We equip and run news studios for broadcasters and build our own camera equipment. Presenters' cameras must change place, height and aim on air with nobody on the floor, yet let an operator take over by hand. We need a robotic studio camera pedestal: a free-standing stand that drives itself about, raises the camera, and pans and tilts it.

It carries a camera with lens and 7-inch viewfinder (3/8-16 screws), a 17-inch prompter display, a 21.5-inch talent monitor (both VESA 100, M4) and a clock. One 30 mm tether brings mains, network, remote stop, video and camera fibre. Floors are smooth and level, and people stand close. The stand must sense them all round, show its state from every side and have a stop button within reach.

Our own machine and sheet-metal shop builds it. Its deburring drum takes nothing over 300 mm, and a special tool must pay for itself on its own part.

| Target or limit | Value |
|---|---|
| Yearly volume | 40 |
| Payload | 45 kg |
| Lens height, lowest | 1.35 m or less |
| Lift | 600 mm or more, at 120 mm/s |
| Pan; tilt with bare camera | ±160°; ±35°; both 50°/s |
| Tilt down with prompter and monitor | 10° at every height |
| Travel | 0.3 m/s in any direction, heading unchanged |
| Base, seen from above | within a 1.3 m circle |
| Mass, loaded | 240 kg or less |
| Foot on the base | 800 N |
| Sideways push at the raised lens | 150 N without tipping |
| Gap where lift or pan passes the stand | 25 mm (ISO 13854) |
| Supply | 230 V, 2.3 kW |
| Noise, moving | 35 dB(A) at 1 m |
| Parts cost without camera and displays | 30,000 dollars |

The designer's answer:

## Loads to carry

At the 240 kg limit each of three wheels carries 785 N; with a person standing right over one wheel, that one carries 785 + 800 = 1,585 N. The lift's top stage is about 75 kg: 45 kg payload, 20 kg head, 10 kg column.

## Moving sideways on air

| Choice | Option | Result |
|---|---|---|
| Base | two driven wheels, free casters | must turn before it moves sideways: out |
| | wheels with rollers round the rim | moves any way, but each roller change shakes the lens and makes noise: out |
| | **three driven, steered wheels** | any direction; all three always touch the floor |
| Lift | two-member column | lens no lower than 1.40 m: out |
| | **three-member column** | lens down to 1.225 m |

Each 127 mm wheel stands 32 mm beside its steering axis, half its radius, and a 20:40 bevel pair drives it. When the fork steers and the drive motor stands still, the wheel rolls round the axis instead of scrubbing.

The wheels' distance from the centre follows from the push. The support line is half that distance away, less 32 mm. At 450 mm, 190 kg × 9.81 × 193/1885 = 191 N tips the stand; at 350 mm it would be 141 N, too little. With a pod of 135 mm radius round each wheel, the base fills a 1,170 mm circle.

The motors hang beside the fork with their shafts up, so the lids are only 225 mm high. The axle's worst place is the wheel's keyseat: 1,585 N gives 30 N m there, and 30,000/259 = 116 MPa, a third of C45's yield, 340 MPa. Rolling under 785 N it sees 57 MPa, about 115 MPa with the keyseat's notch, against a fatigue strength of about 250 MPa.

## Getting the lens low enough

Head and camera put the lens 515 mm above the column's top. A two-member column needs 72 mm of foot, 600 mm of travel, 155 mm of overlap, and 63 mm for collar, its screws, finger gap and plates: 890 mm, so the lens stops at 1,405 mm. Three square tubes of 190, 166 and 142 mm give 660 mm of travel.

A 20 × 5 ball screw lifts the middle tube. Two toothed belt loops on masts lift the inner tube twice as far, without a second motor. Either loop alone is meant to hold the head's 736 N; belt and clamps have yet to be sized for it. One brake sits on the motor and another on the screw, in case the lift belt fails.

Acetal pads guide the tubes. Eight fixed pads are shimmed, and eight sprung ones press with 440 N each, so there is no play until a side load overcomes them.

## Aiming

Pan and tilt each use the same cartridge: a 100:1 hollow strain wave reducer, frameless motor, brake and double encoder. A single arm carries the cradle. Two 3/8-16 screws hold the camera, and M4 screws on VESA 100 the two displays. The monitor hangs in front of the stand, 401 mm from the pan axis; the operator's half ring reaches 376 mm, so a level head pans past it.

For hand use, sensors on the pan bars steer both drives. Travel and lift have no hand control in the model yet; a force sensor on the ring and a lift control must be added.

| Axis | Needs | Has |
|---|---|---|
| Wheel | 3% rolling drag and 0.5 m/s² at 240 kg: 191 N/3 × 0.0635 = 4 N m | 5.4 × 30/24 × 2 = 13.5 N m before losses |
| Steering | tyre twisting on the floor, 0.6 × 785 × 0.015 = 7 N m | 5.4 × 93/27 = 18.6 N m |
| Lift, at the nut | weight 2 × 736 + 150 N, pad friction 16 × 440 × 0.2: 3,030 N | 2π × 1.27 × 48/18 × 0.85/0.005 = 3,600 N |
| Pan | 6 kg m² × 2 rad/s² = 12 N m | 60 N m |
| Tilt | 45 kg at lens height, 40°: 441 × 0.185 × 0.643 = 52 N m | 60 N m; reducer rated 67 |

## Pieces, materials, processes

| Pieces | Material | Process and what it asks |
|---|---|---|
| Chassis plate, ribs, bulkheads | S235, 12 and 5 mm | laser-cut, welded; flat outlines |
| Pod skirt, shell, lid | ABS V0 | moulded; 3 to 3.5 mm walls, 1° draft |
| Side covers, skirts, trays, hood, monitor hanger | 5052-H32 | laser-cut, bent |
| Column tubes | 6063-T6 | extruded, hard anodised; screw ports in the corners |
| Wheel housing, fork, column foot, yoke, cradle | 6061-T6 | milled from plate or block |
| Pan base, turntable, drive housings, wheel hubs | 6061-T6 | turned; bearing seats in one chucking |
| Axles, shafts, steering gears | C45 | turned; gears hobbed |
| Rotor shafts, cable tubes | stainless 303 | turned |
| Guide pads, column collars | acetal | milled; laser-cut |
| Boxes, arm cover, light bands | PA12 | printed from powder |
| Light rings | translucent resin | printed |
| Ring, pan bars | stainless 304, 42CrMo4 | bent tube |

Cost decides the pod covers. With 120 sets a year, we estimate 390 dollars a set moulded, tools included, against 845 printed. Whether each mould, and each column die, pays for itself on its own part has still to be worked out. The boxes, needed 40 times a year, stay printed. Steel tubes would add about 30 kg to the column, most of the mass margin.

Large cut metal pieces that hands touch get a 0.3 mm edge break by brush or mill, since the drum can't take them; the yoke foot and the trays aren't drawn with it yet.

Motors, reducers, bearings, belts, ball screw, drives, fanless supplies and sensors are bought. One gear motor type, with or without a brake, serves all six wheel axes.

## Cables

A steel rope in the tether takes its pull, and a clamp squeezes its rubber sleeve by 2 mm. Looms ring the base above the trays. Two cable chains climb the column: power, data and stop lines in front; video, fibre, signals and display power behind. The pan drive sits on the fixed side, so only power, data and stop lines cross the slip ring. The payload's cables hang in slack loops.

## Assembly and service

1. Weld and coat the chassis.
2. Bolt in the wheel modules, built on the bench, then trays, covers and lids.
3. Nest the column's tubes round the finished lift, and bolt its foot down with eight M8.
4. Add chains, ring, head and payload; balance by sliding camera, rails and weights.

Two screws free a lid. The lift belt is changed from below, through the chassis.

## Check

| Target | Verdict |
|---|---|
| 40 a year | open: pod covers and extrusions need their own tools, whose payback isn't shown part by part |
| 45 kg | drives: met by the torques above, if balanced; frame and bearings to be tested |
| Lowest lens 1.35 m | met: 1.225 m |
| Lift 600 mm, 120 mm/s | met: 660 mm, 150 mm/s |
| Pan ±160°, bare tilt ±35°, 50°/s | drives: met, ±179°, ±40°, 60°/s; how far the payload's slack cables let the pan turn is to be tested |
| 10° down with prompter | **missed** below 1,435 mm lens height: 16° from there up, but 5° at the bottom, and none over the ring |
| 0.3 m/s any way | met: 300°/s × 63.5 mm = 0.33 m/s |
| 1.3 m circle | met: 1.17 m |
| 240 kg | met by estimate: 190 kg with camera and prompter, about 200 kg with the full 45 kg; to be weighed |
| 800 N on a lid | to be tested; ribs carry the lid, which settles on a bulkhead 0.5 mm below |
| 150 N push | to be tested; 191 N if the mass is central |
| 25 mm gaps | **missed** at the cable chains, which run 9 mm beside the column and, at the rear, about 4 mm from the ring's shelf, and at the front, with the lift down, about 6 mm from the lift's electrics box and from a side cover's lip; the rigid parts keep 25 mm over the column's screws and at the ring, and 34 mm at the rear chain anchor, with the tilt limited by the controller |
| 2.3 kW | to be tested: 850 + 950 + 209 W at all peaks, 2,230 W at 90% efficiency |
| 35 dB(A) | to be tested; fanless supplies serve it |
| 30,000 dollars | not costed yet, which must be done before release; moulded covers, shared motors and the twin cartridge serve it |
| Sensing, state, stop | fitted: nine range sensors, lit lids, a stop button at the half ring; coverage to be tested; the button is 0.8 m in from the base's far edge, so the buyer must be asked if one is enough |
| Taking over by hand | **missed** for travel and lift, which have no hand control yet; pan and tilt follow the pan bars |

Trade-offs that remain:

- With the lift fully up, a push above 440 × 123/1405 = 39 N at the lens starts to press a sprung pad back. Its 0.3 mm of float is about 3 mm at the lens.
- Skirts 5 mm off the floor push cables aside, but can't cross cable ramps.
- Without mains a button lifts the wheel brakes, but a wheel can then only be steered with its lid off.

Besides the hand controls for travel and lift, two changes must come before release, and the model that follows has none of these yet. Both cable chains must keep 25 mm from all they move past, so that they can't crush fingers; in the base, the front one has no room for that: 16 mm further out, its loop would run about 8 mm into a side cover's lip when the lift is down. A new path for it has to be worked out, together with the column's cap, the chain anchors and the looms.

The talent monitor must tilt down 10° at every height and still clear the ring by 25 mm. A longer hanger alone won't do. With its back 495 mm from the pan axis, the monitor would clear the ring at 10°, but its lower edge would reach √(523² + 500²) = 724 mm from the tilt axis, and at 1,435 mm lens height the ring's top is only 628 mm below that axis. As drawn, the tilt drive can go 40° down, and with the lift down the monitor would strike the ring by 4° if the controller's limit failed. Hanger, ring, tilt stops and counterweight have to be worked out together.

design.py (build123d, millimetres) builds the pieces and their assembly, and ends with product, the parts list, where each made piece names the folder of its shop programs. Its other words: bodies: what moves as one, the first standing still; joins: how the copies of a body hold; joints: a tree, each at 0 in the pose drawn; stops: copies that meet at the end of a range; loops: pins that close a linkage; couples: gears, screws, belts and cables; rolls: how it runs on the floor; cables: drawn only; order: each copy with the way it comes from, and how far; show: about six seconds of the product at work; along: threaded on before the wire is fixed; yearly: how many are made in a year; spec: the ratings, loads, sizes and flows of such a product; drives: what moves each axis; tools: tool points with their payload; unit: two parts of one bought reducer or screw. Part 1 of 6:

FILE: design.py
"""Robotic studio camera pedestal: three powered casters, a three-member lift, a pan and tilt head, camera and prompter."""
import math

from build123d import *


# Screws, by thread size. All but those in inserts, lock nuts and earth points have a nylon locking patch, DIN 267-28.
PITCH = {3: 0.5, 4: 0.7, 5: 0.8, 6: 1, 8: 1.25, 10: 1.5, 12: 1}
CLEARANCE = {3: 3.4, 4: 4.5, 5: 5.5, 6: 6.6, 8: 9}
COUNTERBORE = {4: 8, 5: 9.5, 6: 11, 8: 14.5}
CAP_HEAD = {3: 5.5, 4: 7, 5: 8.5, 6: 10, 8: 13}
HEX_KEY = {3: 2.5, 4: 3, 5: 4, 6: 5, 8: 6}
WASHERS = {6: (6.4, 12, 1.6)}  # bore, outside, thickness
LEAD_IN = 0.5
CUT_EDGE_BREAK = 0.3  # on sheet, plate and bar that hands meet, where it is too large to tumble
BIG_WASHER = (5.3, 20, 1.5)
DOWEL_L, REAM_STOCK = 16, 0.1  # m6, pressed half-way into one piece; the other slips over it, H7
SMALL_DOWEL, LARGE_DOWEL = 4, 6
SLIP = 0.03  # what a pilot or a sliding seat is under its bore
GRIP = 0.04  # what a press seat is over its bore
SHAFT_GRIP = 0.01  # what a shaft is over its bearing, k6

# Base. A pod's x points outward from its steering axis, a side's x outward from the centre.
POD_ANGLES, SIDE_ANGLES = (270, 30, 150), (210, 330, 90)  # the tether enters at the first side
POD_CIRCLE, POD_R, SIDE_FACE = 450, 135, 312
SHELL_WALL, SHEET, DRAFT, SHUT_OFF = 3, 2, 1, 3
CORNER_R, LID_CORNER_R, ROOT_R = SHELL_WALL / 2, 2, 1  # inside the mouldings: between walls, and at the roots of ribs, tabs and bosses
SKIRT_LOW, SKIRT_TOP, SHELL_LOW, SHELL_TOP, LID_LOW, LID_TOP = 5, 68, 72, 192, 206, 225
SHOULDER_R, SHELL_MOUTH, SHELL_BACK, SKIRT_BACK = 10, 116, 108, 66
BAND_INSIDE, BAND_BACK, SENSOR_GAP, FLANK_SENSOR = 104, 78, 32, -60
GUARD_BACK, GUARD_LOW, GUARD_R, SHELL_LUG_T, LUG_FLARE = 150, 176, 30, 4, 8  # the shell runs on under the side covers, and keeps fingers off the gears
LID_T, LID_RIB, LID_RIB_X, LID_RIB_Y = 3.5, 2.6, (-134, -104, -78, -64, 64, 78), 64  # a lid bears a foot
LID_R, LID_EDGE, LID_WING = 110, 4, (245.5, 167.5)
LIGHT_DISC, LIGHT_ARC, LIGHT_SPAN = 50, (33, 42), 70
LIGHT_BOARD, LIGHT_BOARD_TOP, BOARD_T = 84, 212, 1.6
LIGHT_HOLES = [(x, y) for x in (-36, 36) for y in (-36, 36)]
RANGE_PLUGS = (0, -9, 9)  # along the light board's outer edge, one for each range sensor
LID_SCREWS = [(-50, 196), (50, 196)]
COVER_TOP, COVER_R, COVER_HALF, COVER_TAPER, COVER_LIP = 220, 60, 262, 0.9, 24
COVER_SCREWS = [(y, 201) for y in (-145, -110, 110, 145)]  # a driver passes beside column and lift box
SKIRT_FLANGE, SKIRT_POSTS = 26, [(292, -170), (292, 170)]
TETHER_D, TETHER_AT, TETHER_SLOT = 30, (10, 43), (244, 35)
TETHER_BAR, TETHER_SCREWS, TETHER_SOCKETS = (274, 294, 64), [(284, -25), (284, 45)], [(-60, 44), (-90, 44)]
TETHER_SLEEVE, TETHER_SQUEEZE, TETHER_EYE, EYE_T, EYE_L = 35, 2, (250, 10), 3, 18  # the eye ends a steel rope in the tether, which takes its pull
MAINS_SWITCH, RELEASE_BUTTON, SWITCH_PANEL, PANEL_T = (80, 44), (110, 44), 58, 4
SWITCH_HOLE, SOCKET_HOLE = 22.3, 12.4  # IEC 60947-5-1 panel hole; M12
FLOOR_READER, READER_H = (185, 0), 44  # in the column's frame
CHASSIS_EARTH, SKIRT_EARTH, COVER_EARTH, TAG_T, TAG_L, CLINCH_HOLE = (275, 148), (292, 137), (294, 110), 0.8, 12, 5.4
CHASSIS_LOW, DECK, CHASSIS_R, CHASSIS_SIDE, WHEEL_OPENING = 14, 26, 128, 304, 176
RIB_T, RIB_FACE, RIB_HALF, RIB_TOP = 5, 205, 165, 215
RIB_PORTS, RIB_PORT_D = [(-135, 170), (135, 170)], 32
BULKHEAD_FACE, BULKHEAD_HALF = 241, 94.6
TRAY_FACE, TRAY_HALF, TRAY_TOP, TRAY_FOOT = 220, 180, 160, 256
TRAY_SCREWS = [(246, -171), (246, 171)]
UNITS = {  # along the tray, up, out; thread; screw places
    "Motor supply": (240, 115, 41, 4, [(x, y) for x in (-75, 75) for y in (-25, 25)]),
    "Wheel drive": (70, 110, 35, 4, [(0, -42), (0, 42)]),
    "Logic supply": (194, 60, 26, 4, [(-75, 0), (75, 0)]),
    "Motion computer": (100, 62, 32, 4, [(-38, 0), (38, 0)]),
    "Release pack": (40, 62, 40, 4, [(0, -18), (0, 18)]),
    "Inlet filter": (50, 76, 34, 4, [(0, -28), (0, 28)]),
    "Pan drive": (38, 58, 22, 4, [(0, -12), (0, 12)]),
}
POWER_TRAY = {"Motor supply": (-42, 96), "Wheel drive": (122, 92)}
CONTROL_TRAY = {"Logic supply": (-67, 130), "Motion computer": (-114, 66), "Release pack": (-33, 66), "Inlet filter": (58, 110), "Wheel drive": (122, 92)}
DIN_RAIL, DIN_RAIL_L, RELAY, RELAY_AT, DIN_SCREWS = (35, 27, 7.5, 1), 30, (22.5, 100, 115), (268, 116), [(-8, 0), (8, 0)]  # EN 60715 top-hat rail

# Wheel module
WHEEL_D, WHEEL_W, WHEEL_OFFSET, WHEEL_DISH, RIM_D = 127, 40, 32, 8, 109
AXLE_Z = WHEEL_D / 2
AXLE_D, SHAFT_D, COLLAR_D = 15, 12, 20
B6001, B6805, B7202_PAIR = (12, 28, 8), (25, 37, 7), (15, 35, 22)
LEG_T, LEG_R, LEG_FACES, LEG_SCREW_X, EAR_T = 12, 21, (-54, 34), 34, 12
CROWN_HALF, CROWN_LOW, CROWN_TOP, BOSS_TOP = 41, 129, 139, 172
SHAFT_BEARINGS = (CROWN_LOW, 161)
KEEPERS = [(-20, 0), (20, 0)]
SPACER_D, SPACER_BORE, GEAR_SHIM = 16, SHAFT_D + 0.1, (18, 1)
CASE_D, CASE_WALL, CASE_SCREWS = 72, 2, [(-14, 21), (14, 21)]
SLEW_BORE, SLEW_D, SLEW_W, SLEW_TRACK, SLEW_INNER_PCD, SLEW_OUTER_PCD, SLEW_Z, SLEW_SEAT = 55, 120, 15, 85, 65, 105, 140, 76
HOUSING_LOW, HOUSING_TOP, HOUSING_HALF = 149, 165, 112
MOTOR_FACE = SLEW_Z + SLEW_W
MOTOR_SEAT = MOTOR_FACE + 4.5
GEAR_MODULE, GEAR_TEETH, PINION_TEETH, GEAR_LOW, GEAR_TOP, HOME_R = 2, 93, 27, 167, 177, 82
BACKLASH, PINION_FACE = 0.1, (GEAR_LOW - 1, GEAR_TOP + 1)
MOTOR_CIRCLE = GEAR_MODULE * (GEAR_TEETH + PINION_TEETH) / 2
STEER_ANGLE, DRIVE_ANGLE, HOME_ANGLE = 158, 202, 24
GEARBOX_D, GEARBOX_PILOT, GEARBOX_PCD, WHEEL_BRAKE_L = 52, 26, 40, 18
SLIDER_T, SLIDER_TRAVEL, SLIDER_SCREWS = 4, 4, [(0, -38), (0, 38)]
BEVEL_MODULE, BEVEL_TEETH, BEVEL_FACE = 1.5, (20, 40), 10
BEVEL_PINION_SPAN, BEVEL_GEAR_SPAN = (22, 46), (14, 33)  # from the cones' apex
BELT_PITCH, DRIVE_TEETH, PULLEY_Z, PULLEY_HUB, PULLEY_L = 5, (30, 24), 173, 8, 28
BELT_INSIDE, BELT_BACK = 0.57, 1.2  # from the pitch line
BELT_TAKE_UP, TAKE_UP_HOLE = 2, 7  # a belt is tensioned by sliding its motor
POST_D, POST_THREAD, POST_CIRCLE, POST_ANGLES, POST_PILOT = 20, 24, 110, (50, 120, 240, 310), (14, 3)
LUG_ANGLES, SHELL_LUG_R, SKIRT_LUG_R, LUG_T, LUG_HALF = (-90, 0, 90), 105, 118, 2.4, 10
SHAFT_KEYS, AXLE_KEYS, KEY_L = (96, 190), (-32, 23.5), 16

# Column. Column and head share a frame that is square to the second pod; the lens looks along its -y.
HEADING = 30
LIFT_RANGE = (-105, 225)  # of each stage: the head travels 660, and its cap stops 25 above the wiper's screws, clear of a finger
TUBES = {"outer": (190, 72, 619), "middle": (166, 239, 752), "inner": (142, 348, 893)}  # across, bottom, top
TUBE_WALL, TUBE_CORNER, PORT_INSET, WIPER_T = 5, 12, 10, 6
COLUMN_HALF = TUBES["outer"][0] / 2
FLUTES = (-10, -2, 6, 14, 22, 30)
PAD_INSET, PAD_SCREWS = 16, [(-39, 0), (39, 0)]
PAD_W, PAD_H, PAD_T, PAD_SEAT, PAD_INSERT_D = 100, 30, 6.5, 4.7, 6
SHIM_T = 0.5  # under the fixed pads, picked to suit the measured tubes
# Across from each fixed pad a sprung one floats on two pins and presses with 440 N, so the guides have no play, and follow the extrusions and their own wear
FIXED_FACES, SPRUNG_FACES, PAD_PINS, PAD_SPRINGS, PAD_FLOAT, PAD_RAMP = (180, 270), (0, 90), [(-42, 0), (42, 0)], [(-24, 0), (24, 0)], 0.3, 1.5
SPRUNG_T = PAD_T + SHIM_T - PAD_FLOAT
DISC_SPRING, SPRING_POCKET = (20, 10.2, 0.5), 3  # four DIN 2093 C 20 in series: 4.6 free, 3.3 fitted, 220 N
FOOT_TOP, FOOT_HALF, FOOT_BACK, FOOT_ROOF, BELT_WAY = TUBES["outer"][1], 120, 175, 8, 86
FOOT_SCREWS = [(-70, -108), (70, -108), (-70, 108), (70, 108), (108, -50), (108, 50), (-150, 95), (-115, 75)]
LIFT_TEETH, LIFT_CENTRES, LIFT_MOTOR_ANGLE, LIFT_BELT_Z = (48, 18), 135.4, 200, 46
SCREW_PULLEY_Z, NUT_RING = LIFT_BELT_Z - (PULLEY_HUB + PULLEY_L) / 2, (40, 82, 5)
SERVO_FLANGE, SERVO_PILOT, SERVO_PCD, SERVO_SHAFT, SERVO_L = 60, 50, 70, 14, 150  # 60 mm servo flange
SCREW_D, SCREW_LEAD, THRUST_TOP, SCREW_SHOULDER, SCREW_OVERRUN = 20, 5, 94, 118, 15
THRUST_D, THRUST_PILOT, THRUST_PCD, THRUST_BORE, THRUST_CAP_T, LOCK_NUT_H = 64, 40, 51, 29, 6, 7
SCREW_BRAKE_D, SCREW_BRAKE_H, SCREW_BRAKE_PCD, SCREW_BRAKE_Z, BRAKE_KEY_Z = 72, 16, 60, THRUST_TOP + THRUST_CAP_T, 106
NUT_D, NUT_L, NUT_FLANGE, NUT_PCD, NUT_ANGLES = 36, 51, 10, 47, (0, 45, 135, 180, 225, 315)
PLATE_T = 12
NUT_SEAT = TUBES["middle"][1]
PLATE_LOW = NUT_SEAT - PLATE_T
MAST_W, MAST_Y, MAST_TOP, MAST_SCREWS = 60, (48, 64), 730, [(-20, 56), (20, 56)]
STAGE_TURNS = (0, 180)  # two stage belts, each on its own mast; either alone holds the head
IDLER_TEETH, IDLER_Z, STAGE_Y, STAGE_BELT_W, ECCENTRIC = 24, (282, 709), 29, 16, 1.5  # the lower idler's stud is turned to tension its belt
IDLER_TURN = 360 / (IDLER_TEETH * BELT_PITCH)  # degrees for each mm of belt
ROD_D, ROD_L, ROD_X, TOP_BUFFER_D = 25, 460, 43, 40
CLAMP_X, CLAMP_W, CLAMP_H, CLAMP_SCREWS = (20.3, 56), 35, 42, [(y, z) for y in (-11.5, 11.5) for z in (8.5, 33.5)]  # AT5 clamp plate
CARRIER_Z = 415
BUFFERS = [(-52, 42), (52, -42)]
CAP_LOW, CAP_TOP, COLUMN_TOP, CAP_HALF = TUBES["inner"][2], 905, 920, (85, 92)
HEAD_SCREWS = [(x, y) for x in (-73, 73) for y in (-83, 83)]
LIFT_BOX, LIFT_BOX_SCREWS, LIFT_PLUGS = (-163, -98, 40, 313), [(-140, 48), (-140, -106)], [(-135, -62), (-135, -32), (-135, 12)]
LIFT_DRIVE_AT, LIFT_BOARD_AT = (-128, 12), (14, 255)
LIFT_SENSOR, LIFT_SENSOR_L, LIFT_SENSOR_GAP, BRAKE_LEAD, BRAKE_LEAD_D = (62, 240), 35, 2, (-22, 108), 10  # in the wall behind the lift box
SMALL_DRIVE_SCREWS = [(-24, 0), (24, 0)]
CONTROL_BOARD, STANDOFF_H = (76, 44), 8
CONTROL_HOLES = [(x, y) for x in (-34, 34) for y in (-18, 18)]
CHAIN_PITCH, CHAIN_H, CHAIN_W, CHAIN_PIN, CHAIN_SWING = 34, 32, 40, 8, 30
CHAIN_REACH, CHAIN_Y, CHAIN_END = 149.5, -124, 21
CHAIN_DOWN, CHAIN_BEND, CHAIN_UP = 6, {"front": 12, "rear": 14}, {"front": 14, "rear": 9}  # links; the wider bend keeps the rear anchor 34 from the passing cap
CHAIN_EARS, ANCHOR_T, ANCHOR_SCREWS = 25, 8, [(-66, 535), (-66, 570)]
RING_R, RING_Z, RING_TUBE, RING_GRIP, RING_ARC, RING_END, RING_CAP = 264, 605, 25, 33, 82, 40, 36
SPOKE_ANGLE, SPOKE_W, SPOKE_H, SPOKE_SCREWS = 45, 25, 42, [(75, 0), (120, 0)]
RIVET_NUT_D, RIVET_NUT_HEAD, RING_SCREW_SINK, SADDLE_HALF, SADDLE_ANGLE = 9, 13, 6.5, 46, 8
SHELF_TOP, SHELF_T, SHELF_OUT, SHELF_HALF = 570, 6, -205, 100
SHELF_SCREWS = [(y, z) for y in (-62, 62) for z in (524, 544)]
STOP_BOX, STOP_TOP, STOP_SEAM, STOP_SCREWS = (50, 56, 68), 580, 40, [(-16, 524), (16, 524)]
RESET_AT = (-4, -30)  # on the box's far side

# Head. A cartridge's z points out of its reducer, from the face that the reducer seats on
PAN_SEAT, TILT_SEAT, TILT_Z = 1041, 136, 1250
PAN_RANGE, TILT_RANGE = (-179, 179), (-40, 40)  # of the bare head; the slip ring lets the pan run past its range unharmed
# With prompter and pan bars fitted, the controller limits lift, pan and tilt together, and keeps monitor and grips a finger's 25 from ring, chains and column.
# From this lift upward: degrees down with the pan in RING_SECTOR, degrees down elsewhere, degrees up. The lift waits above a row until the tilt lies within it.
RING_SECTOR, TILT_LIMITS = (-150, -30), {LIFT_RANGE[0]: (0, 5, 25), -50: (2, 5, 37), -25: (8, 9, 37), 0: (16, 16, 37)}
TILT_STOP, TILT_STOP_R, STOP_BUSH = 42, 92, (8.2, 20, 22)  # the cheek's horns meet a padded post
WAVE_RATIO, WAVE_D, WAVE_FLANGE, WAVE_PCD, WAVE_BODY, WAVE_DEPTH = 100, 115, 9, 102, 90, 27.5
WAVE_FACE, WAVE_OUT_D, WAVE_OUT_PCD, WAVE_IN_D, WAVE_IN_PCD, WAVE_IN_END = 21, 76, 57, 42, 35.5, -33.5
STATOR_D, STATOR_Z, ROTOR_BORE, ROTOR_END = 85, (-51, -38), 51, -54.5
CARTRIDGE_D, CARTRIDGE_FLANGE, CARTRIDGE_PCD, CARTRIDGE_BODY, CARTRIDGE_END, TAIL_Z = 140, 10, 129, 112, -68, -66
TAIL_FLOAT = 0.5  # the reducer locates the rotor shaft, so the tail bearing's outer ring slides in an H7 seat, with this room behind it
BRAKE_D, BRAKE_PCD, BRAKE_END, ENCODER_END, LEAD_HOLE = 66, 57, -84, -96, (-37, 0)
TUBE_D, TUBE_BORE, TUBE_SEAT, TUBE_SEAT_Z = 18, 13, 20, (24, 35)
OUTPUT_PILOT, OUTPUT_PIN = 0.7, (5, 10, 5)  # the reducer's output stands only 1 proud, so two pins in its bolt circle lead, centre and clock what it carries
TUBE_TAIL, TUBE_END, TUBE_SOCKET, TUBE_BUSH_L, ROTOR_FLAT = 17, -104, (14, 8), 8, 11.5
ROTOR_RING_Z, OUTPUT_RING_Z, ENCODER_RING_T, OUTPUT_SCREW_ANGLE = BRAKE_END - 5, ENCODER_END + 1, 4, 60
SLIP_RING_D, SLIP_RING_H, SLIP_RING_PCD, SLIP_RING_Z, SLIP_RING_STUB = 50, 22, 61, 911, 32
PAN_BASE_D, PAN_STEP, DRUM_D, DRUM_SEAM, DRUM_TOP, DRUM_ROUND, PAN_BORE, PAN_PCD = 170, 1009, 156, 1046, 1090, 22, 118, 144
PAN_PORT_ANGLE, PAN_PORT_Z, PAN_PORT_D, PAN_SOCKET_ANGLES, PAN_DRIVE_AT = 130, 964, 17, (-32, -14), (-53, 983)
YOKE_TOP, YOKE_HALF, YOKE_END, YOKE_PORT, CHANNEL = 1114, 45, 265, 198, (22, 17)
YOKE_SCREWS = [(x, y) for x in (-34, 34) for y in (-30, 30)]
YOKE_DOWELS, ARM_DOWELS, CHEEK_DOWEL_Y = [(-10, -38), (10, 38)], [(-28, -16), (28, -16)], (-26, 26)
DUST_SCREWS = [(0, -75), (0, 75)]
ARM_Z, ARM_R, ARM_SCREW_X, ARM_SCREW_Z = (-24, 16), 80, (-36, -20, 20, 36), -4
ARM_COVER_SCREWS = [(-50, 50), (50, 50), (-52, -56), (52, -56)]
HEAD_BOARD_Y, HEAD_DRIVE_X = -94, 238
CHEEK_T, CHEEK_R, CHEEK_SCREW_Y = 18, 46, (-56, -40, 40, 56)
PLATFORM_LOW, PLATFORM_TOP, PLATFORM_HALF, PLATFORM_Y = 1290, 1308, 115, (-70, 200)
JUNCTION = (-110, -70, 112, 948, 1018)  # connector box: face, front, back, bottom, top
JUNCTION_SCREWS, JUNCTION_PLUGS, JUNCTION_SOCKETS, DRAG_KNOB_AT = [(0, 960), (0, 1000)], [(22, 978), (46, 978)], [(70, 978), (92, 978)], (-86, 56)

# Payload
RAIL_X, RAIL_W, RAIL_H, RAIL_Y, RAIL_SCREW_Y, RAIL_TRAVEL = 45, 20, 35, (-100, 450), (-30, 150), 30
WEIGHT, WEIGHT_Y, WEIGHTS = (160, 100, 12), 395, 4
WEIGHT_TRAVEL, STUD_L, STUD_IN = 60, 110, 14  # up to six plates slide on two studs, under hand nuts
RISER, RISER_TOP, CAMERA_SCREWS, CAMERA_THREAD = (72, -50, 250), 1340, [(0, 60), (0, 170)], 9.525  # 3/8-16 UNC
SLIDE_X, SLIDE_Y, SLIDE_TRAVEL, SLIDE_FLOOR, SLIDE_NUT = 22, (-15, 25), (10, 200), 1320, (14, 56, 8)  # the riser slides back and forward, to balance the camera
SLIDE_SCREWS = [(x, y) for x in (-SLIDE_X, SLIDE_X) for y in SLIDE_Y]
LENS_Z, LENS_PORT = 1435, 112
BAR_D, BAR_WALL, BAR_X, BAR_START, BAR_STUB, BAR_BEND, BAR_R, BAR_L, BAR_SPLAY = 20, 2, 93, 113, 55, 37, 60, 350, 14
BAR_CLAMP, BAR_CLAMP_Y, BAR_SLIT, PINCH_X = (46, 30, 50), 140, 2, 16
BAR_CLAMP_SCREWS, PINCH_SCREWS = ([(x, -16), (x, 16)] for x in (-PINCH_X, PINCH_X))
BAR_Z = PLATFORM_LOW - BAR_CLAMP[1] / 2
BAR_SENSOR, BAR_SENSOR_AT = (BAR_D + 0.1, 27, 40), -310  # from the bar's tip
UPRIGHT_T, UPRIGHT_HALF, UPRIGHT_Z, UPRIGHT_BEAM, UPRIGHT_HORN = 10, 95, (1188, 1485), (1266, 1320), (138, 168)
UPRIGHT_SCREWS = [(x, z) for x in (-RAIL_X, RAIL_X) for z in (1264, 1281)]
HOOD_SCREWS = [(x, z) for x in (-153, 153) for z in (1290, 1470)]
HANGER_SCREWS = [(x, z) for x in (-75, 75) for z in (1208, 1226)]
HOOD_BACK = RAIL_Y[0] - UPRIGHT_T
HOOD_T, HOOD_FRONT, HOOD_HALF, HOOD_FLARE, HOOD_LOW, HOOD_TOP, HOOD_SIDE = 1.5, -422, 173, 25.5, 1240, 1561, 343
ROOF_SCREWS, FLAP_SCREWS, FLAP_T = [(50, 1547), (240, 1547)], [(55, 1345), (190, 1465)], 3
GLASS_T, GLASS_BAR, GLASS_SLOT, GLASS_HALF = 3, 20, (6, 13), (168, 298)
THUMB_X, SILL_X, BAR_SCREW_INSET = (-249, 0, 249), (-78, 78), 6
GLASS_HIGH = (HOOD_FRONT + GLASS_BAR, HOOD_TOP - HOOD_T - GLASS_BAR)  # where the glass enters its bars, at 45 degrees
GLASS_LOW = (HOOD_BACK - HOOD_T - GLASS_BAR, GLASS_HIGH[1] + GLASS_HIGH[0] - (HOOD_BACK - HOOD_T - GLASS_BAR))
SILL_SCREWS = [(x, GLASS_LOW[1] - GLASS_BAR + BAR_SCREW_INSET) for x in SILL_X]
DISPLAY, DISPLAY_AT, DISPLAY_SLOPE = (388, 283, 37), (-140, 1217), 8.5
HANGER_T, HANGER_BEND, HANGER_HALF = 6, 9, 92
MONITOR_HALF, MONITOR_Y, MONITOR_Z, MONITOR_VESA_Z = 269, (-429, -401), (780, 1075), 925  # its back passes the ring by a finger's 25
MONITOR_PICTURE, MONITOR_PLUGS = (791, 1053), [(-255, -416), (-225, -416)]
CLOCK_SCREWS = [(-50, 1098), (50, 1098)]
TIE_HEIGHT = 11
VESA = [(x, y) for x in (-50, 50) for y in (-50, 50)]  # VESA 100, M4

CUT, CENTRE = Mode.SUBTRACT, [(0, 0)]
UP, DOWN = (0, 0, 1), (0, 0, -1)


# Places

def polar(radius, angle):
    return radius * math.cos(math.radians(angle)), radius * math.sin(math.radians(angle))


def circle_of(diameter, count, start=0):
    return [polar(diameter / 2, start + 360 * k / count) for k in range(count)]


def moved(points, by=(0, 0), turn=0):
    """The points shifted, then turned about the origin."""
    c, s = polar(1, turn)
    return [((x + by[0]) * c - (y + by[1]) * s, (x + by[0]) * s + (y + by[1]) * c, *rest) for x, y, *rest in points]


def both_sides(half):
    """An outline from its half at +x."""
    return half + [(-x, *rest) for x, *rest in reversed(half)]


def both_flanks(half):
    """An outline from its half at +y."""
    return half + [(x, -y, *rest) for x, y, *rest in reversed(half)]


def both_stages(points):
    return [p for turn in STAGE_TURNS for p in moved(points, turn=turn)]


def ports(tube):
    reach = TUBES[tube][0] / 2 - PORT_INSET
    return [(x, y) for x in (-reach, reach) for y in (-reach, reach)]


def facing(angle):
    """An upright plane through the z axis that looks along the angle."""
    return Plane((0, 0, 0), x_dir=(*polar(1, angle + 90), 0), z_dir=(*polar(1, angle), 0))


def lean(height, angle=DRAFT):
    """How far a moulded wall leans over this height."""
    return height * math.tan(math.radians(angle))


def pitch_radius(teeth):
    return teeth * BELT_PITCH / (2 * math.pi)


POSTS = [polar(POST_CIRCLE, a) for a in POST_ANGLES]
MOTORS = [polar(MOTOR_CIRCLE, a) for a in (STEER_ANGLE, DRIVE_ANGLE)]
GEARBOX_SCREWS = circle_of(GEARBOX_PCD, 4, 45)
MOTOR_PLACES = [Pos(*MOTORS[0], MOTOR_FACE), Pos(*MOTORS[1], HOUSING_TOP) * Rot(0, 0, DRIVE_ANGLE - 180)]
SENSOR_PLACES = [Location(), *[Pos(FLANK_SENSOR, 0, 0) * Rot(0, 0, a) for a in (-90, 90)]]
DIN_PLANE = Plane((RELAY_AT[0], -TRAY_HALF - SHEET, RELAY_AT[1]), x_dir=(-1, 0, 0), z_dir=(0, 1, 0))
HOME_SCREWS = [(108, -8), (108, 8)]
LEG_DOWELS = [(0, LEG_FACES[0] - LEG_T / 2), (0, LEG_FACES[1] + LEG_T / 2)]
LEG_SCREWS = [(x, y) for x in (-LEG_SCREW_X, LEG_SCREW_X) for _, y in LEG_DOWELS]
LIFT_MOTOR = polar(LIFT_CENTRES, LIFT_MOTOR_ANGLE)
SERVO_SCREWS = circle_of(SERVO_PCD, 4, 45)
NUT_SCREWS = [polar(NUT_PCD / 2, a) for a in NUT_ANGLES]
RODS = both_stages([(ROD_X, STAGE_Y)])
SCREW_BRAKE_SCREWS = circle_of(SCREW_BRAKE_PCD, 4, 45)
OUTPUT_PINS = circle_of(WAVE_OUT_PCD, 2)
OUTPUT_SCREWS = [p for p in circle_of(WAVE_OUT_PCD, 12) if p not in OUTPUT_PINS]
SPOKE_HOLES = [p for side in (-1, 1) for p in moved(moved(SPOKE_SCREWS, turn=180 + side * SPOKE_ANGLE), (-COLUMN_HALF, 0))]
SADDLE_SCREWS = [polar(RING_R, side * SADDLE_ANGLE) for side in (-1, 1)]
RING_SCREWS = [p for side in (-1, 1) for p in moved(SADDLE_SCREWS, turn=side * SPOKE_ANGLE)]
CLAMP_PLATE_X = [pitch_radius(IDLER_TEETH) - BELT_INSIDE - depth for depth in (8, 0)]
CARRIER_SCREWS = moved(CLAMP_SCREWS, (-STAGE_Y, CARRIER_Z))
ARM_SCREWS = [(TILT_SEAT - ARM_SCREW_Z, y) for y in ARM_SCREW_X]
CHEEK_SCREWS = [(TILT_SEAT - WAVE_FACE - CHEEK_T / 2, y) for y in CHEEK_SCREW_Y]
ARM_PINS = [(TILT_SEAT - z, y) for y, z in ARM_DOWELS]
CHEEK_PINS = [(CHEEK_SCREWS[0][0], y) for y in CHEEK_DOWEL_Y]
RAIL_SCREWS = [(x, y) for x in (-RAIL_X, RAIL_X) for y in RAIL_SCREW_Y]
WEIGHT_STUDS = [(-RAIL_X, WEIGHT_Y), (RAIL_X, WEIGHT_Y)]
BAR_SCREWS = both_sides(moved(BAR_CLAMP_SCREWS, (BAR_X, BAR_CLAMP_Y)))
FIBRE_PLUG, FIBRE_PLUG_L = Plane(Pos(-53, 312, 1505) * Rot(-125, 0, 0)), 135
DISPLAY_PLANE = Plane(Pos(0, *DISPLAY_AT) * Rot(DISPLAY_SLOPE, 0, 0) * Pos(0, -DISPLAY[1] / 2, -DISPLAY[2]))  # the middle of its underside


# Features, added to the part that is being built

def outline(corners, plane=Plane.XY):
    """A sketch through corners (x, y), or (x, y, radius) where they are round."""
    with BuildSketch(plane) as sketch:
        points = [c[:2] for c in corners]
        clockwise = sum(a[0] * b[1] - a[1] * b[0] for a, b in zip(points, points[1:] + points[:1])) < 0
        Polygon(*(points[::-1] if clockwise else points), align=None)
        for x, y, radius in (c for c in corners if len(c) > 2 and c[2]):
            fillet(sketch.vertices().sort_by_distance((x, y, 0))[0], radius)
    return sketch.sketch


def prism(corners, z0, z1, plane=Plane.XY, mode=Mode.ADD):
    extrude(outline(corners, plane.offset(min(z0, z1))), abs(z1 - z0), dir=plane.z_dir, mode=mode)


def drafted(corners, z0, z1, mode=Mode.ADD, angle=DRAFT):
    """A prism that narrows from z0 to z1."""
    extrude(outline(corners, Plane.XY.offset(z0)), z1 - z0, taper=angle, mode=mode)


def block(x0, x1, y0, y1, z0, z1, radius=0, plane=Plane.XY, mode=Mode.ADD):
    prism([(x0, y0, radius), (x1, y0, radius), (x1, y1, radius), (x0, y1, radius)], z0, z1, plane, mode)


def boss(diameter, z0, z1, at=CENTRE, plane=Plane.XY, mode=Mode.ADD):
    with BuildSketch(plane.offset(min(z0, z1))) as sketch:
        with Locations(*at):
            Circle(diameter / 2)
    extrude(sketch.sketch, abs(z1 - z0), dir=plane.z_dir, mode=mode)


def bore(diameter, z0, z1, at=CENTRE, plane=Plane.XY):
    boss(diameter, z0, z1, at, plane, CUT)


def hexagon(across, z0, z1, mode=Mode.ADD):
    prism(circle_of(across / math.cos(math.pi / 6), 6), z0, z1, mode=mode)


def slot(length, width, z0, z1, at=CENTRE, angle=0, plane=Plane.XY, mode=CUT):
    with BuildSketch(plane.offset(min(z0, z1))) as sketch:
        with Locations(*at):
            SlotOverall(length, width, rotation=angle)
    extrude(sketch.sketch, abs(z1 - z0), dir=plane.z_dir, mode=mode)


def turned(profile, mode=Mode.ADD):
    """A body of revolution about z through (diameter, z) or (diameter, z, radius)."""
    revolve(outline([(d / 2, *rest) for d, *rest in profile], Plane.XZ), Axis.Z, mode=mode)


def sleeve(outside, inside, z0, z1):
    turned([(inside, z0), (outside, z0), (outside, z1), (inside, z1)])


def tapped(size, mouth, depth, at=CENTRE, plane=Plane.XY):
    """Blind threads from z = mouth, over depth (signed); the tap drill goes two pitches further."""
    bore(size, mouth, mouth + depth, at, plane)
    bore(size - PITCH[size], mouth, mouth + depth + math.copysign(2 * PITCH[size], depth), at, plane)


def reamed(size, mouth, way, at=CENTRE, plane=Plane.XY):
    """Blind holes for half a dowel, from z = mouth along way (1 or -1)."""
    bore(size, mouth, mouth + way * (DOWEL_L / 2 + 1), at, plane)
    bore(size - REAM_STOCK, mouth, mouth + way * (DOWEL_L / 2 + 2), at, plane)


def counterbored(size, face, seat, end, at, plane=Plane.XY):
    bore(CLEARANCE[size], face, end, at, plane)
    bore(COUNTERBORE[size], face, seat, at, plane)


def lead_in(diameter, mouth, way, at=CENTRE, plane=Plane.XY, size=LEAD_IN):
    """A 90 degree cone at the mouth of holes that run from there along way (1 or -1)."""
    radii = (diameter / 2 + size, diameter / 2)[::way]
    with Locations(*[plane.location * Pos(x, y, mouth + way * size / 2) for x, y in at]):
        Cone(*radii, size, mode=CUT)


def countersunk(size, face, end, at, plane=Plane.XY, sunk=0):
    """For ISO 10642 heads."""
    bore(CLEARANCE[size], face, end, at, plane)
    lead_in(CLEARANCE[size], face, 1 if end > face else -1, at, plane, (2.24 * size - CLEARANCE[size]) / 2 + sunk)


def key_size(shaft):
    """DIN 6885: the key's width, its depth in the shaft, and the keyway's depth in the hub."""
    return (4, 2.5, 1.8) if shaft <= 12 else (5, 3, 2.3)


def keyed_bore(shaft, z0, z1):
    width, _, depth = key_size(shaft)
    bore(shaft, z0, z1)
    block(0, shaft / 2 + depth, -width / 2, width / 2, z0, z1, mode=CUT)


def keyseats(shaft, places):
    width, depth, _ = key_size(shaft)
    slot(KEY_L, width, shaft / 2 - depth, shaft, [(0, z) for z in places], 90, Plane.YZ)


def fitted_key(shaft, z):
    width, depth, _ = key_size(shaft)
    slot(KEY_L, width, 0, shaft / 2 - depth + width, [(0, z)], 90, Plane.YZ, Mode.ADD)


def bent(base, start, end, angle, thickness, radius):
    """The axis of a bend along start-end, whose flange lies to the left, and the flange's plane."""
    a, b = base.from_local_coords(start), base.from_local_coords(end)
    along = (b - a).normalized()
    axis = Axis(a + base.z_dir * (thickness + radius if angle > 0 else -radius), along if angle > 0 else -along)
    spin = Axis((0, 0, 0), axis.direction)
    return axis, Plane(axis.position + (a - axis.position).rotate(spin, abs(angle)), x_dir=along, z_dir=base.z_dir.rotate(spin, abs(angle)))


def flange(base, start, end, angle, corners, thickness, radius=None):
    """Bends a flange on a sheet that lies above base. Its further corners are given along the bend, from the middle, and outward."""
    axis, plane = bent(base, start, end, angle, thickness, radius or thickness)
    edge = [base.from_local_coords((*p, z)) for p, z in ((start, 0), (end, 0), (end, thickness), (start, thickness))]
    revolve(Face(Wire.make_polygon(edge)), axis, abs(angle))
    half = math.dist(start, end) / 2
    plane = Plane(plane.origin + plane.x_dir * half, x_dir=plane.x_dir, z_dir=plane.z_dir)
    prism([(-half, 0), (half, 0), *corners], 0, thickness, plane)
    return plane


def edges_broken(blank, thickness):
    """A sheet with its outline and its openings chamfered on both faces; screw holes keep their seats."""
    with BuildPart() as sheet:
        add(blank)
        skins = [face for face in sheet.faces() if 2 * face.area / face.outer_wire().length > thickness]
        edges = [edge for face in skins for wire in face.wires() if wire.length > math.pi * COUNTERBORE[8] for edge in wire.edges()]
        chamfer([edge for edge in edges if sum(map(edge.is_same, edges)) == 1], CUT_EDGE_BREAK)
    return sheet.part


def horseshoe(profile, back, mode=Mode.ADD):
    """A profile (radius, z) led round a pod's nose and straight back along both flanks."""
    revolve(outline([(-r, *rest) for r, *rest in profile], Plane.YZ), Axis.Z, 180, mode=mode)
    for side in (-1, 1):
        prism([(side * r, *rest) for r, *rest in profile], -back, 0, Plane.YZ, mode)


def involute(module, teeth, radius):
    """Half the angle that a 20 degree tooth takes up at this radius, in degrees."""
    pressure, pitch = math.radians(20), module * teeth / 2
    here = math.acos(min(1, pitch * math.cos(pressure) / radius))
    return math.degrees((math.pi * module / 2 - BACKLASH) / (2 * pitch) + math.tan(pressure) - pressure - math.tan(here) + here)


def spur_teeth(teeth, z0, z1):
    pitch = GEAR_MODULE * teeth / 2
    root, tip = pitch - 1.25 * GEAR_MODULE, pitch + GEAR_MODULE
    start = max(root, pitch * math.cos(math.radians(20)))
    flank = [(r, involute(GEAR_MODULE, teeth, r)) for r in (start, pitch, tip)]
    with BuildSketch(Plane.XY.offset(z0)) as sketch:
        with BuildLine():
            edges = []
            for k in range(teeth):
                middle, following = 360 * k / teeth, 360 * (k + 1) / teeth
                rising, falling = ([polar(r, middle + side * a) for r, a in flank] for side in (-1, 1))
                gap = [falling[0], polar(root, middle + flank[0][1]), polar(root, following - flank[0][1]), polar(start, following - flank[0][1])]
                edges += [Edge.make_three_point_arc(*rising), Edge.make_line(rising[2], falling[2]), Edge.make_three_point_arc(*falling[::-1])]
                edges += [Edge.make_line(a, b) for a, b in zip(gap, gap[1:]) if math.dist(a, b) > 1e-6]
            add(edges)
        make_face()
    extrude(sketch.sketch, z1 - z0, dir=UP)


def bevel_teeth(teeth, mate, span, hub):
    """A straight bevel gear about z, with the cones' apex at the origin."""
    cone, pitch = math.atan2(teeth, mate), BEVEL_MODULE * teeth / 2
    back, toe = pitch / math.cos(cone), 1 - BEVEL_FACE * math.sin(cone) / pitch

    def heel(height):
        return pitch + height * math.cos(cone), pitch / math.tan(cone) - height * math.sin(cone)

    (r, z), (r_under, z_under) = heel(-1.25 * BEVEL_MODULE), heel(-3 * BEVEL_MODULE)
    inside = [(2 * r_under * toe, span[0])] if span[0] > z * toe + 1 else []
    turned([(0, span[0]), *inside, (2 * r * toe, z * toe), (2 * r, z), (2 * r_under, z_under), (hub, z_under), (hub, span[1]), (0, span[1])])
    flank = [polar(back + h * BEVEL_MODULE, involute(BEVEL_MODULE, 2 * back / BEVEL_MODULE, back + h * BEVEL_MODULE)) for h in (-1.5, -0.5, 0, 0.5, 0.95)]
    section = [Vector(heel(x - back)[0], y, heel(x - back)[1]) for x, y in both_flanks(flank)]
    tooth = Solid.make_loft([Wire.make_polygon([p * f for p in section]) for f in (0.995, toe + 0.005)], ruled=True)
    with PolarLocations(0, teeth):
        add(tooth)


def belt_loop(teeth, centres, width):
    """A belt round pulleys at the origin and at x = centres; its teeth are left off."""
    first, second = map(pitch_radius, teeth)
    angle = math.degrees(math.acos((first - second) / centres))
    for height, mode in ((BELT_BACK, Mode.ADD), (-BELT_INSIDE, CUT)):
        a, (b,) = polar(first + height, angle), moved([polar(second + height, angle)], (centres, 0))
        with BuildSketch(Plane.XY.offset(-width / 2)) as sketch:
            with BuildLine():
                Line(a, b)
                ThreePointArc(b, (centres + second + height, 0), (b[0], -b[1]))
                Line((b[0], -b[1]), (a[0], -a[1]))
                ThreePointArc((a[0], -a[1]), (-first - height, 0), a)
            make_face()
        extrude(sketch.sketch, width, dir=UP, mode=mode)


def belt_way(z0, z1, turn=0):
    """The room that the lift belt runs in."""
    slot(LIFT_CENTRES + BELT_WAY, BELT_WAY, z0, z1, [polar(LIFT_CENTRES / 2, LIFT_MOTOR_ANGLE + turn)], LIFT_MOTOR_ANGLE + turn)


def tube_along(path, outside, inside=0):
    with BuildSketch(Plane(path @ 0, z_dir=path % 0)) as section:
        Circle(outside / 2)
        if inside:
            Circle(inside / 2, mode=CUT)
    sweep(section.sketch, path)


# Base

def chassis_plate_blank():
    corner = 2 * CHASSIS_SIDE - CHASSIS_R * math.sqrt(3)
    with BuildPart() as plate:
        with BuildSketch(Plane.XY.offset(CHASSIS_LOW)) as sketch:
            notches = [p for a in sorted(POD_ANGLES) for p in moved([(corner, -CHASSIS_R), (corner, CHASSIS_R)], turn=a)]
            Polygon(*notches, align=None)
            with PolarLocations(POD_CIRCLE - CHASSIS_R / 2, 3, POD_ANGLES[0]):
                SlotCenterToCenter(CHASSIS_R, 2 * CHASSIS_R)
            fillet([sketch.vertices().sort_by_distance((*p, 0))[0] for p in notches], 10)
        extrude(amount=DECK - CHASSIS_LOW)
        for diameter, points in ((WHEEL_OPENING, CENTRE), (CLEARANCE[8], POSTS), (4, [polar(SKIRT_LUG_R, a) for a in LUG_ANGLES])):
            bore(diameter, CHASSIS_LOW, DECK, [p for a in POD_ANGLES for p in moved(points, (POD_CIRCLE, 0), a)])
        bore(4, CHASSIS_LOW, DECK, [p for a in SIDE_ANGLES for p in moved(TRAY_SCREWS + SKIRT_POSTS + [CHASSIS_EARTH], turn=a)])
        (pilot, depth), posts = POST_PILOT, [p for a in POD_ANGLES for p in moved(POSTS, (POD_CIRCLE, 0), a)]
        bore(pilot, DECK - depth - 1, DECK, posts)
        with Locations(*[(x, y, DECK - depth - 1) for x, y in posts]):
            Cone(CLEARANCE[8] / 2, pilot / 2, 0.3 * (pilot - CLEARANCE[8]), align=(Align.CENTER, Align.CENTER, Align.MAX), mode=CUT)
        bore(26, CHASSIS_LOW, DECK, moved([FLOOR_READER], turn=HEADING))
        bore(4, CHASSIS_LOW, DECK, moved(SMALL_DRIVE_SCREWS, FLOOR_READER, HEADING))
        bore(6, CHASSIS_LOW, DECK, moved(TETHER_SCREWS + [TETHER_EYE], turn=SIDE_ANGLES[0]))
        bore(8, CHASSIS_LOW, DECK, moved(FOOT_SCREWS, turn=HEADING))
        belt_way(CHASSIS_LOW, DECK, HEADING)  # the lift belt is changed from below
    return plate.part


def make_chassis_plate():
    return edges_broken(chassis_plate_blank(), DECK - CHASSIS_LOW)


def side_rib_blank():
    with BuildPart() as rib:
        prism(both_sides([(RIB_HALF, DECK), (RIB_HALF, RIB_TOP, 3)]), 0, RIB_T)
        bore(RIB_PORT_D, 0, RIB_T, RIB_PORTS)
        slot(70, 8, 0, RIB_T, [(20 * k, 100) for k in range(-3, 4)], 90)  # air for the trays
        bore(4, 0, RIB_T, COVER_SCREWS)
    return rib.part


def make_side_rib():
    return edges_broken(side_rib_blank(), RIB_T)


def make_grommet(hole, wall, rim):
    inside, lip = hole - 6, hole + 2 * rim
    with BuildPart() as grommet:
        turned([(inside, -2, 1), (lip, -2, 1), (lip, 0), (hole, 0), (hole, wall), (lip, wall), (lip, wall + 2, 1), (inside, wall + 2, 1)])
    return grommet.part


def make_bulkhead():
    with BuildPart() as bulkhead:
        prism(both_sides([(BULKHEAD_HALF, DECK), (BULKHEAD_HALF, LID_LOW - 0.5, 3)]), 0, RIB_T)  # a trodden lid settles on it
        bore(4, 0, RIB_T, LID_SCREWS)
    return bulkhead.part


def lug(radius, root, angle, corner=4):
    """The outline of a tab for a screw at this radius."""
    return moved(both_flanks([(radius - 7, LUG_HALF, corner), (root, LUG_HALF)]), turn=angle)


def lean_ends(back, z0, z1):
    prism([(-back, z0), (lean(abs(z1 - z0), SHUT_OFF) - back, z1), (-back, z1)], -POD_R, POD_R, Plane.XZ, CUT)


def make_pod_skirt():
    inside = POD_R - SHELL_WALL
    waist = inside - lean(SKIRT_TOP - DECK)
    tip, top, flare = SKIRT_LUG_R - LUG_HALF, DECK + LUG_T, 2 * ROOT_R
    with BuildPart() as blanks:
        for angle in LUG_ANGLES:
            prism(lug(SKIRT_LUG_R, POD_R, angle), DECK - flare, top + flare)
    with BuildPart() as tabs:  # they blend into the wall above and below
        horseshoe([(tip, DECK), (waist + 0.1, DECK, ROOT_R), (waist + 0.1, DECK - flare), (inside, DECK - flare),
                   (inside, top + flare), (waist + 0.1, top + flare), (waist + 0.1, top, ROOT_R), (tip, top)], SKIRT_BACK)
        add(blanks.part, mode=Mode.INTERSECT)
    with BuildPart() as skirt:
        horseshoe([(waist + lean(DECK - SKIRT_LOW), SKIRT_LOW), (POD_R - lean(SKIRT_TOP - SKIRT_LOW), SKIRT_LOW, 1.5), (POD_R, SKIRT_TOP), (inside, SKIRT_TOP), (waist, DECK)], SKIRT_BACK)
        lean_ends(SKIRT_BACK, SKIRT_TOP, SKIRT_LOW)
        add(tabs.part)
        bore(CLEARANCE[5], DECK, top, [polar(SKIRT_LUG_R, a) for a in LUG_ANGLES])
    return skirt.part


def make_pod_gasket():
    inside = POD_R - SHELL_WALL
    with BuildPart() as gasket:
        horseshoe([(inside, SKIRT_TOP), (POD_R - 0.3, SKIRT_TOP), (POD_R - 0.3, SHELL_LOW), (inside, SHELL_LOW)], SKIRT_BACK)
    return gasket.part


def shell_ends():
    """Trims both flanks: they end at the side covers, but for a guard along the top."""
    reach = GUARD_BACK + 1
    prism([(lean(GUARD_LOW - SHELL_LOW, SHUT_OFF) - SHELL_BACK, SHELL_LOW), (-SHELL_BACK, GUARD_LOW, GUARD_R), (-GUARD_BACK, GUARD_LOW), (lean(SHELL_TOP - GUARD_LOW, SHUT_OFF) - GUARD_BACK, SHELL_TOP),
           (-reach, SHELL_TOP), (-reach, SHELL_LOW)], -POD_R, POD_R, Plane.XZ, CUT)


def fence_ends():
    """Keeps what lies between the light band and the guard's end."""
    back, front, under = 2 - GUARD_BACK, -BAND_BACK - 0.5, SHELL_TOP - SHELL_WALL
    slope = lean(LID_LOW - under, SHUT_OFF)
    prism([(back, under), (front, under), (front - slope, LID_LOW), (back + slope, LID_LOW)], -POD_R, POD_R, Plane.XZ, Mode.INTERSECT)


def make_pod_shell():
    w, shoulder, under, foot = SHELL_WALL, POD_R - lean(SHELL_TOP - SHELL_LOW), SHELL_TOP - SHELL_WALL, HOUSING_TOP + SHELL_LUG_T
    hanger, slope = [(foot, SHELL_MOUTH - 1, LUG_HALF), (under, SHELL_MOUTH, LUG_HALF + LUG_FLARE)], lean(LID_LOW - SHELL_TOP)
    fence = [(SHELL_MOUTH, under), (SHELL_MOUTH, SHELL_TOP), (LID_R, SHELL_TOP, CORNER_R), (LID_R - slope, LID_LOW), (LID_R - w + slope, LID_LOW), (LID_R - w - lean(w), under, CORNER_R + w)]
    with BuildPart() as fences:  # a ledge and a fence close the gap under the lid, behind the light band
        for side in (-1, 1):
            prism([(side * y, *rest) for y, *rest in fence], -GUARD_BACK, -BAND_BACK, Plane.YZ)
        fence_ends()
    with BuildPart() as shell:
        horseshoe([(POD_R, SHELL_LOW), (shoulder, SHELL_TOP, SHOULDER_R), (SHELL_MOUTH, SHELL_TOP), (SHELL_MOUTH, under), (shoulder - w, under, SHOULDER_R - w), (POD_R - w, SHELL_LOW)], GUARD_BACK)
        shell_ends()
        add(fences.part)
        for angle in LUG_ANGLES:  # tabs hang from the rim
            loft([outline(moved(both_flanks([(r - w, half), (r + w, half)]), turn=angle), Plane.XY.offset(z)) for z, r, half in hanger])
            prism(lug(SHELL_LUG_R, SHELL_MOUTH + w - 1, angle), HOUSING_TOP, foot)
            fillet(shell.edges().sort_by_distance((*polar(SHELL_MOUTH + w, angle), under))[0], CORNER_R)
            fillet(shell.edges().sort_by_distance((*polar(SHELL_MOUTH + w - 1, angle), HOUSING_TOP))[0], w)
        horseshoe([(BAND_INSIDE, under), (BAND_INSIDE, foot), (SHELL_MOUTH - 1, foot, CORNER_R), (SHELL_MOUTH, under)], SKIRT_BACK, CUT)
        bore(CLEARANCE[5], HOUSING_TOP, foot, [polar(SHELL_LUG_R, a) for a in LUG_ANGLES])
    return shell.part

def make_light_band():
    """Natural nylon, thin enough for the strip to light it from within."""
    foot, spigot, skin = POD_R - SHOULDER_R - 1, SHELL_MOUTH - 0.4, 2.4
    outside = [(spigot - 1, SHELL_TOP - 4), (spigot, SHELL_TOP), (foot, SHELL_TOP), (foot - 1, SHELL_TOP + 4), (LID_R, LID_LOW), (BAND_INSIDE, LID_LOW), (BAND_INSIDE, LID_LOW - 9)]
    inside = [(BAND_INSIDE + 1.2, LID_LOW - 9), (BAND_INSIDE + 1.2, LID_LOW - skin), (LID_R - 0.8, LID_LOW - skin), (foot - 3.5, SHELL_TOP + 3), (foot - 3.5, SHELL_TOP + 1.5), (spigot - 2.6, SHELL_TOP + 1.5), (spigot - 2.6, SHELL_TOP - 4)]
    with BuildPart() as band:
        horseshoe(outside + inside, BAND_BACK)
        for place in SENSOR_PLACES:
            block(LID_R - 2, POD_R, -SENSOR_GAP / 2, SENSOR_GAP / 2, SHELL_TOP + 1.5, LID_LOW, plane=Plane(place), mode=CUT)
            bore(5, BAND_INSIDE - 2, LID_R, [(0, LID_LOW - 5)], Plane(place * Plane.YZ.location))
    return band.part


def make_light_strip():
    with BuildPart() as strip:
        horseshoe([(BAND_INSIDE - 2, LID_LOW - 9), (BAND_INSIDE, LID_LOW - 9), (BAND_INSIDE, LID_LOW - 1), (BAND_INSIDE - 2, LID_LOW - 1)], -FLANK_SENSOR - SENSOR_GAP / 2)
        bore(5, BAND_INSIDE - 4, LID_R, [(0, LID_LOW - 5)], Plane.YZ)
    return strip.part


def make_range_sensor():
    with BuildPart() as sensor:
        prism([(LID_R - 2, SHELL_TOP + 1.5), (123, SHELL_TOP + 1.5), (123, SHELL_TOP + 8), (114, LID_LOW - 0.3), (LID_R - 2, LID_LOW - 0.3)], 0.2 - SENSOR_GAP / 2, SENSOR_GAP / 2 - 0.2, Plane.XZ)
        bore(4, 122.5, 123, [(-5, SHELL_TOP + 4.7), (5, SHELL_TOP + 4.7)], Plane.YZ)
    return sensor.part


def light_windows(z0, z1, play, mode):
    inner, outer = LIGHT_ARC
    boss(LIGHT_DISC + 2 * play, z0, z1, mode=mode)
    with BuildSketch(Plane.XY.offset(z0)) as arcs:
        for k in range(4):
            middle = Edge.make_three_point_arc(*[polar((inner + outer) / 2, 45 + 90 * k + side * (LIGHT_SPAN / 2 - 5)) for side in (-1, 0, 1)])
            SlotArc(middle, outer - inner + 2 * play)
    extrude(arcs.sketch, z1 - z0, dir=UP, mode=mode)


def lid_outline(inset):
    """A D whose wings lap into the side covers."""
    out, along, r, back = LID_WING[0] - inset, LID_WING[1] + inset, LID_R - inset, BULKHEAD_FACE - SHELL_WALL + inset
    tip = moved([(out, -along)], turn=60)[0]
    half = [(POD_CIRCLE + r, r, r - 0.5), (2 * out - r * math.sqrt(3), r, 8 + inset), (*tip, 6 - inset), (back, back * math.sqrt(3) - 2 * along, 8 - inset)]
    return moved(both_flanks(half), (-POD_CIRCLE, 0))


def make_pod_lid():
    w, under, ear, half = SHELL_WALL, LID_TOP - LID_T, BULKHEAD_FACE - POD_CIRCLE, LID_RIB / 2
    rib = both_sides([(half - lean(under - LID_LOW), LID_LOW), (half, under, ROOT_R), (half + 2 * ROOT_R, under), (half + 2 * ROOT_R, under + 1)])
    with BuildPart() as ribs:
        for x in LID_RIB_X:
            prism(moved(rib, (x, 0)), -POD_R, POD_R, Plane.XZ)
        for y in (-LID_RIB_Y, LID_RIB_Y):
            prism(moved(rib, (y, 0)), ear - w, LID_RIB_Y, Plane.YZ)
        prism(lid_outline(w - 1), LID_LOW, LID_TOP, mode=Mode.INTERSECT)
    with BuildPart() as post:
        turned([(0, LIGHT_BOARD_TOP), (7.6, LIGHT_BOARD_TOP), (8, under, ROOT_R), (8 + 4 * ROOT_R, under), (8 + 4 * ROOT_R, under + 1), (0, under + 1)])
    with BuildPart() as lid:
        drafted(lid_outline(0), LID_LOW, LID_TOP)
        fillet(lid.edges().group_by(Axis.Z)[-1], LID_EDGE)
        drafted(lid_outline(w), LID_LOW, under, CUT)
        fillet(lid.faces().sort_by_distance((0, 0, under))[0].edges(), LID_CORNER_R)
        add(ribs.part)
        for y, z in LID_SCREWS:
            prism([(y - 9, LID_LOW), (y - 6, z - 6, 4), (y + 6, z - 6, 4), (y + 9, LID_LOW)], ear - w, ear, Plane.YZ)
        bore(CLEARANCE[5], ear - w, ear, LID_SCREWS, Plane.YZ)
        with Locations(*LIGHT_HOLES):
            add(post.part)
        bore(4, LIGHT_BOARD_TOP, under, LIGHT_HOLES)
        light_windows(under, LID_TOP, 0.3, CUT)
    return lid.part


def make_light_ring():
    under = LID_TOP - LID_T
    with BuildPart() as ring:
        boss(2 * LIGHT_ARC[1] + 7, under - 2, under)
        light_windows(under, LID_TOP + 0.5, 0, Mode.ADD)
        turned([(10, LID_TOP - 0.5), (13, LID_TOP - 0.5), (13, LID_TOP + 1), (10, LID_TOP + 1)], CUT)
        turned([(0, LID_TOP), (10, LID_TOP), (10, LID_TOP + 2, 1.4), (0, LID_TOP + 2)])  # the pip in the middle of the disc
    return ring.part


def make_light_board():
    half = LIGHT_BOARD / 2
    with BuildPart() as board:
        block(-half, half, -half, half, 0, BOARD_T)
        bore(3.2, 0, BOARD_T, LIGHT_HOLES)
    return board.part


def make_control_board():
    length, width = CONTROL_BOARD
    with BuildPart() as board:
        block(-length / 2, length / 2, -width / 2, width / 2, 0, BOARD_T)
        bore(3.2, 0, BOARD_T, CONTROL_HOLES)
    return board.part


def side_cover_blank():
    face, spring, low = Plane.YZ.offset(SIDE_FACE - SHEET), COVER_TOP - COVER_R, SHELL_LOW + 2 * SHEET
    flat, notch, neck = SIDE_FACE - COVER_R - RIB_FACE - SHEET, SIDE_FACE - COVER_R - LID_WING[0] - 1.5, LID_WING[1] - 1.5
    crest, lip = COVER_HALF - COVER_TAPER * COVER_R, neck - 10
    with BuildPart() as cover:
        block(-COVER_HALF, COVER_HALF, low, spring, 0, SHEET, plane=face)
        top = flange(face, (-COVER_HALF, spring), (COVER_HALF, spring), -90, both_sides([(COVER_HALF, flat)]), SHEET, COVER_R - SHEET)
        for side in (-1, 1):  # the ends sweep back along the shoulder, square to the sheet
            sections = []
            for angle in range(0, 91, 10):
                end = COVER_HALF - COVER_TAPER * (COVER_R - polar(COVER_R, angle)[0]) - 3 * math.sin(math.radians(2 * angle))
                (x0, z0), (x1, z1) = moved([polar(COVER_R - 5, angle), polar(COVER_R + 3, angle)], (SIDE_FACE - COVER_R, spring))
                sections.append(Face(Wire.make_polygon([(x0, side * end, z0), (x1, side * end, z1), (x1, side * (COVER_HALF + 9), z1), (x0, side * (COVER_HALF + 9), z0)])))
            loft(sections, mode=CUT)
            prism([(side * x, *rest) for x, *rest in [(crest, 0), (crest - notch, notch), (neck, notch, 3), (neck, flat - 10), (lip, flat - 0.5), (lip, flat), (COVER_HALF, flat), (COVER_HALF, 0)]], 0, SHEET, top, CUT)
        flange(top, (-lip, flat), (lip, flat), -90, both_sides([(lip, COVER_LIP, 3)]), SHEET)
        flange(face, (COVER_HALF, low), (-COVER_HALF, low), -90, both_sides([(COVER_HALF - 44, 22)]), SHEET)
        fillet([cover.edges().sort_by_distance((SIDE_FACE - SHEET / 2, side * COVER_HALF, spring))[0] for side in (-1, 1)], 20)
        bore(CLINCH_HOLE, SHELL_LOW, low, [COVER_EARTH])
        bore(CLEARANCE[5], RIB_FACE - SHEET, RIB_FACE, COVER_SCREWS, Plane.YZ)
    return cover.part


def make_side_cover():
    return edges_broken(side_cover_blank(), SHEET)


def side_skirt_blank():
    face, top = Plane.YZ.offset(SIDE_FACE - SHEET), SKIRT_TOP - 2 * SHEET
    with BuildPart() as skirt:
        prism(both_sides([(COVER_HALF, SKIRT_LOW, 2), (COVER_HALF, top)]), 0, SHEET, face)
        flange(face, (-COVER_HALF, top), (COVER_HALF, top), -90, both_sides([(COVER_HALF - 2 * SKIRT_FLANGE, SKIRT_FLANGE)]), SHEET)
        bore(CLEARANCE[5], top, SKIRT_TOP, SKIRT_POSTS)
        bore(CLINCH_HOLE, top, SKIRT_TOP, [SKIRT_EARTH])
    return skirt.part


def make_side_skirt():
    return edges_broken(side_skirt_blank(), SHEET)


def tether_skirt_blank():
    (length, height), z = TETHER_SLOT, TETHER_AT[1]
    with BuildPart() as skirt:
        add(side_skirt_blank())
        block(-length / 2, length / 2, z - height / 2, z + height / 2, SIDE_FACE - SHEET, SIDE_FACE, 10, Plane.YZ, CUT)
    return skirt.part


def make_tether_skirt():
    return edges_broken(tether_skirt_blank(), SHEET)


def make_side_gasket():
    with BuildPart() as gasket:
        prism(both_flanks([(SIDE_FACE - 0.3, COVER_HALF), (SIDE_FACE - 10, COVER_HALF - 16)]), SKIRT_TOP, SHELL_LOW)
    return gasket.part


def make_tether_clamp():
    (back, front, top), (y, z), half, gap = TETHER_BAR, TETHER_AT, TETHER_SLOT[0] / 2 + 3, TETHER_SLEEVE - TETHER_SQUEEZE
    with BuildPart() as clamp:
        block(-half, half, DECK, top, back, front, 2, Plane.YZ)
        slot(3 * gap, gap, back, front, [(y, z - gap)], 90, Plane.YZ)
        block(SWITCH_PANEL, half - 3, DECK + 2, top - 2, back, front - PANEL_T, 9, Plane.YZ, CUT)
        bore(SWITCH_HOLE, back, front, [MAINS_SWITCH], Plane.YZ)
        bore(SOCKET_HOLE, back, front, [RELEASE_BUTTON], Plane.YZ)
        bore(12, back, front, TETHER_SOCKETS, Plane.YZ)
        counterbored(6, top, DECK + 30, DECK, TETHER_SCREWS)
    return clamp.part


def make_tether_sleeve():
    """It is squeezed in the clamp, and shields the tether from the skirt's edge."""
    (back, front, _), d = TETHER_BAR, TETHER_SLEEVE
    with BuildPart() as boot:
        turned([(TETHER_D, back - 2), (d, back - 2), (d, front + 2), (d - 1.5, CHASSIS_SIDE), (d - 1.5, SIDE_FACE + 6, 1), (TETHER_D, SIDE_FACE + 6)])
    return boot.part


def make_tether_eye():
    with BuildPart() as eye:
        boss(13, 0, EYE_T)
        block(0, EYE_L, -3, 3, 0, EYE_T)
        boss(6.4, 7, EYE_L, [(0, 3.3)], Plane.YZ)
        bore(6.4, 0, EYE_T)
    return eye.part
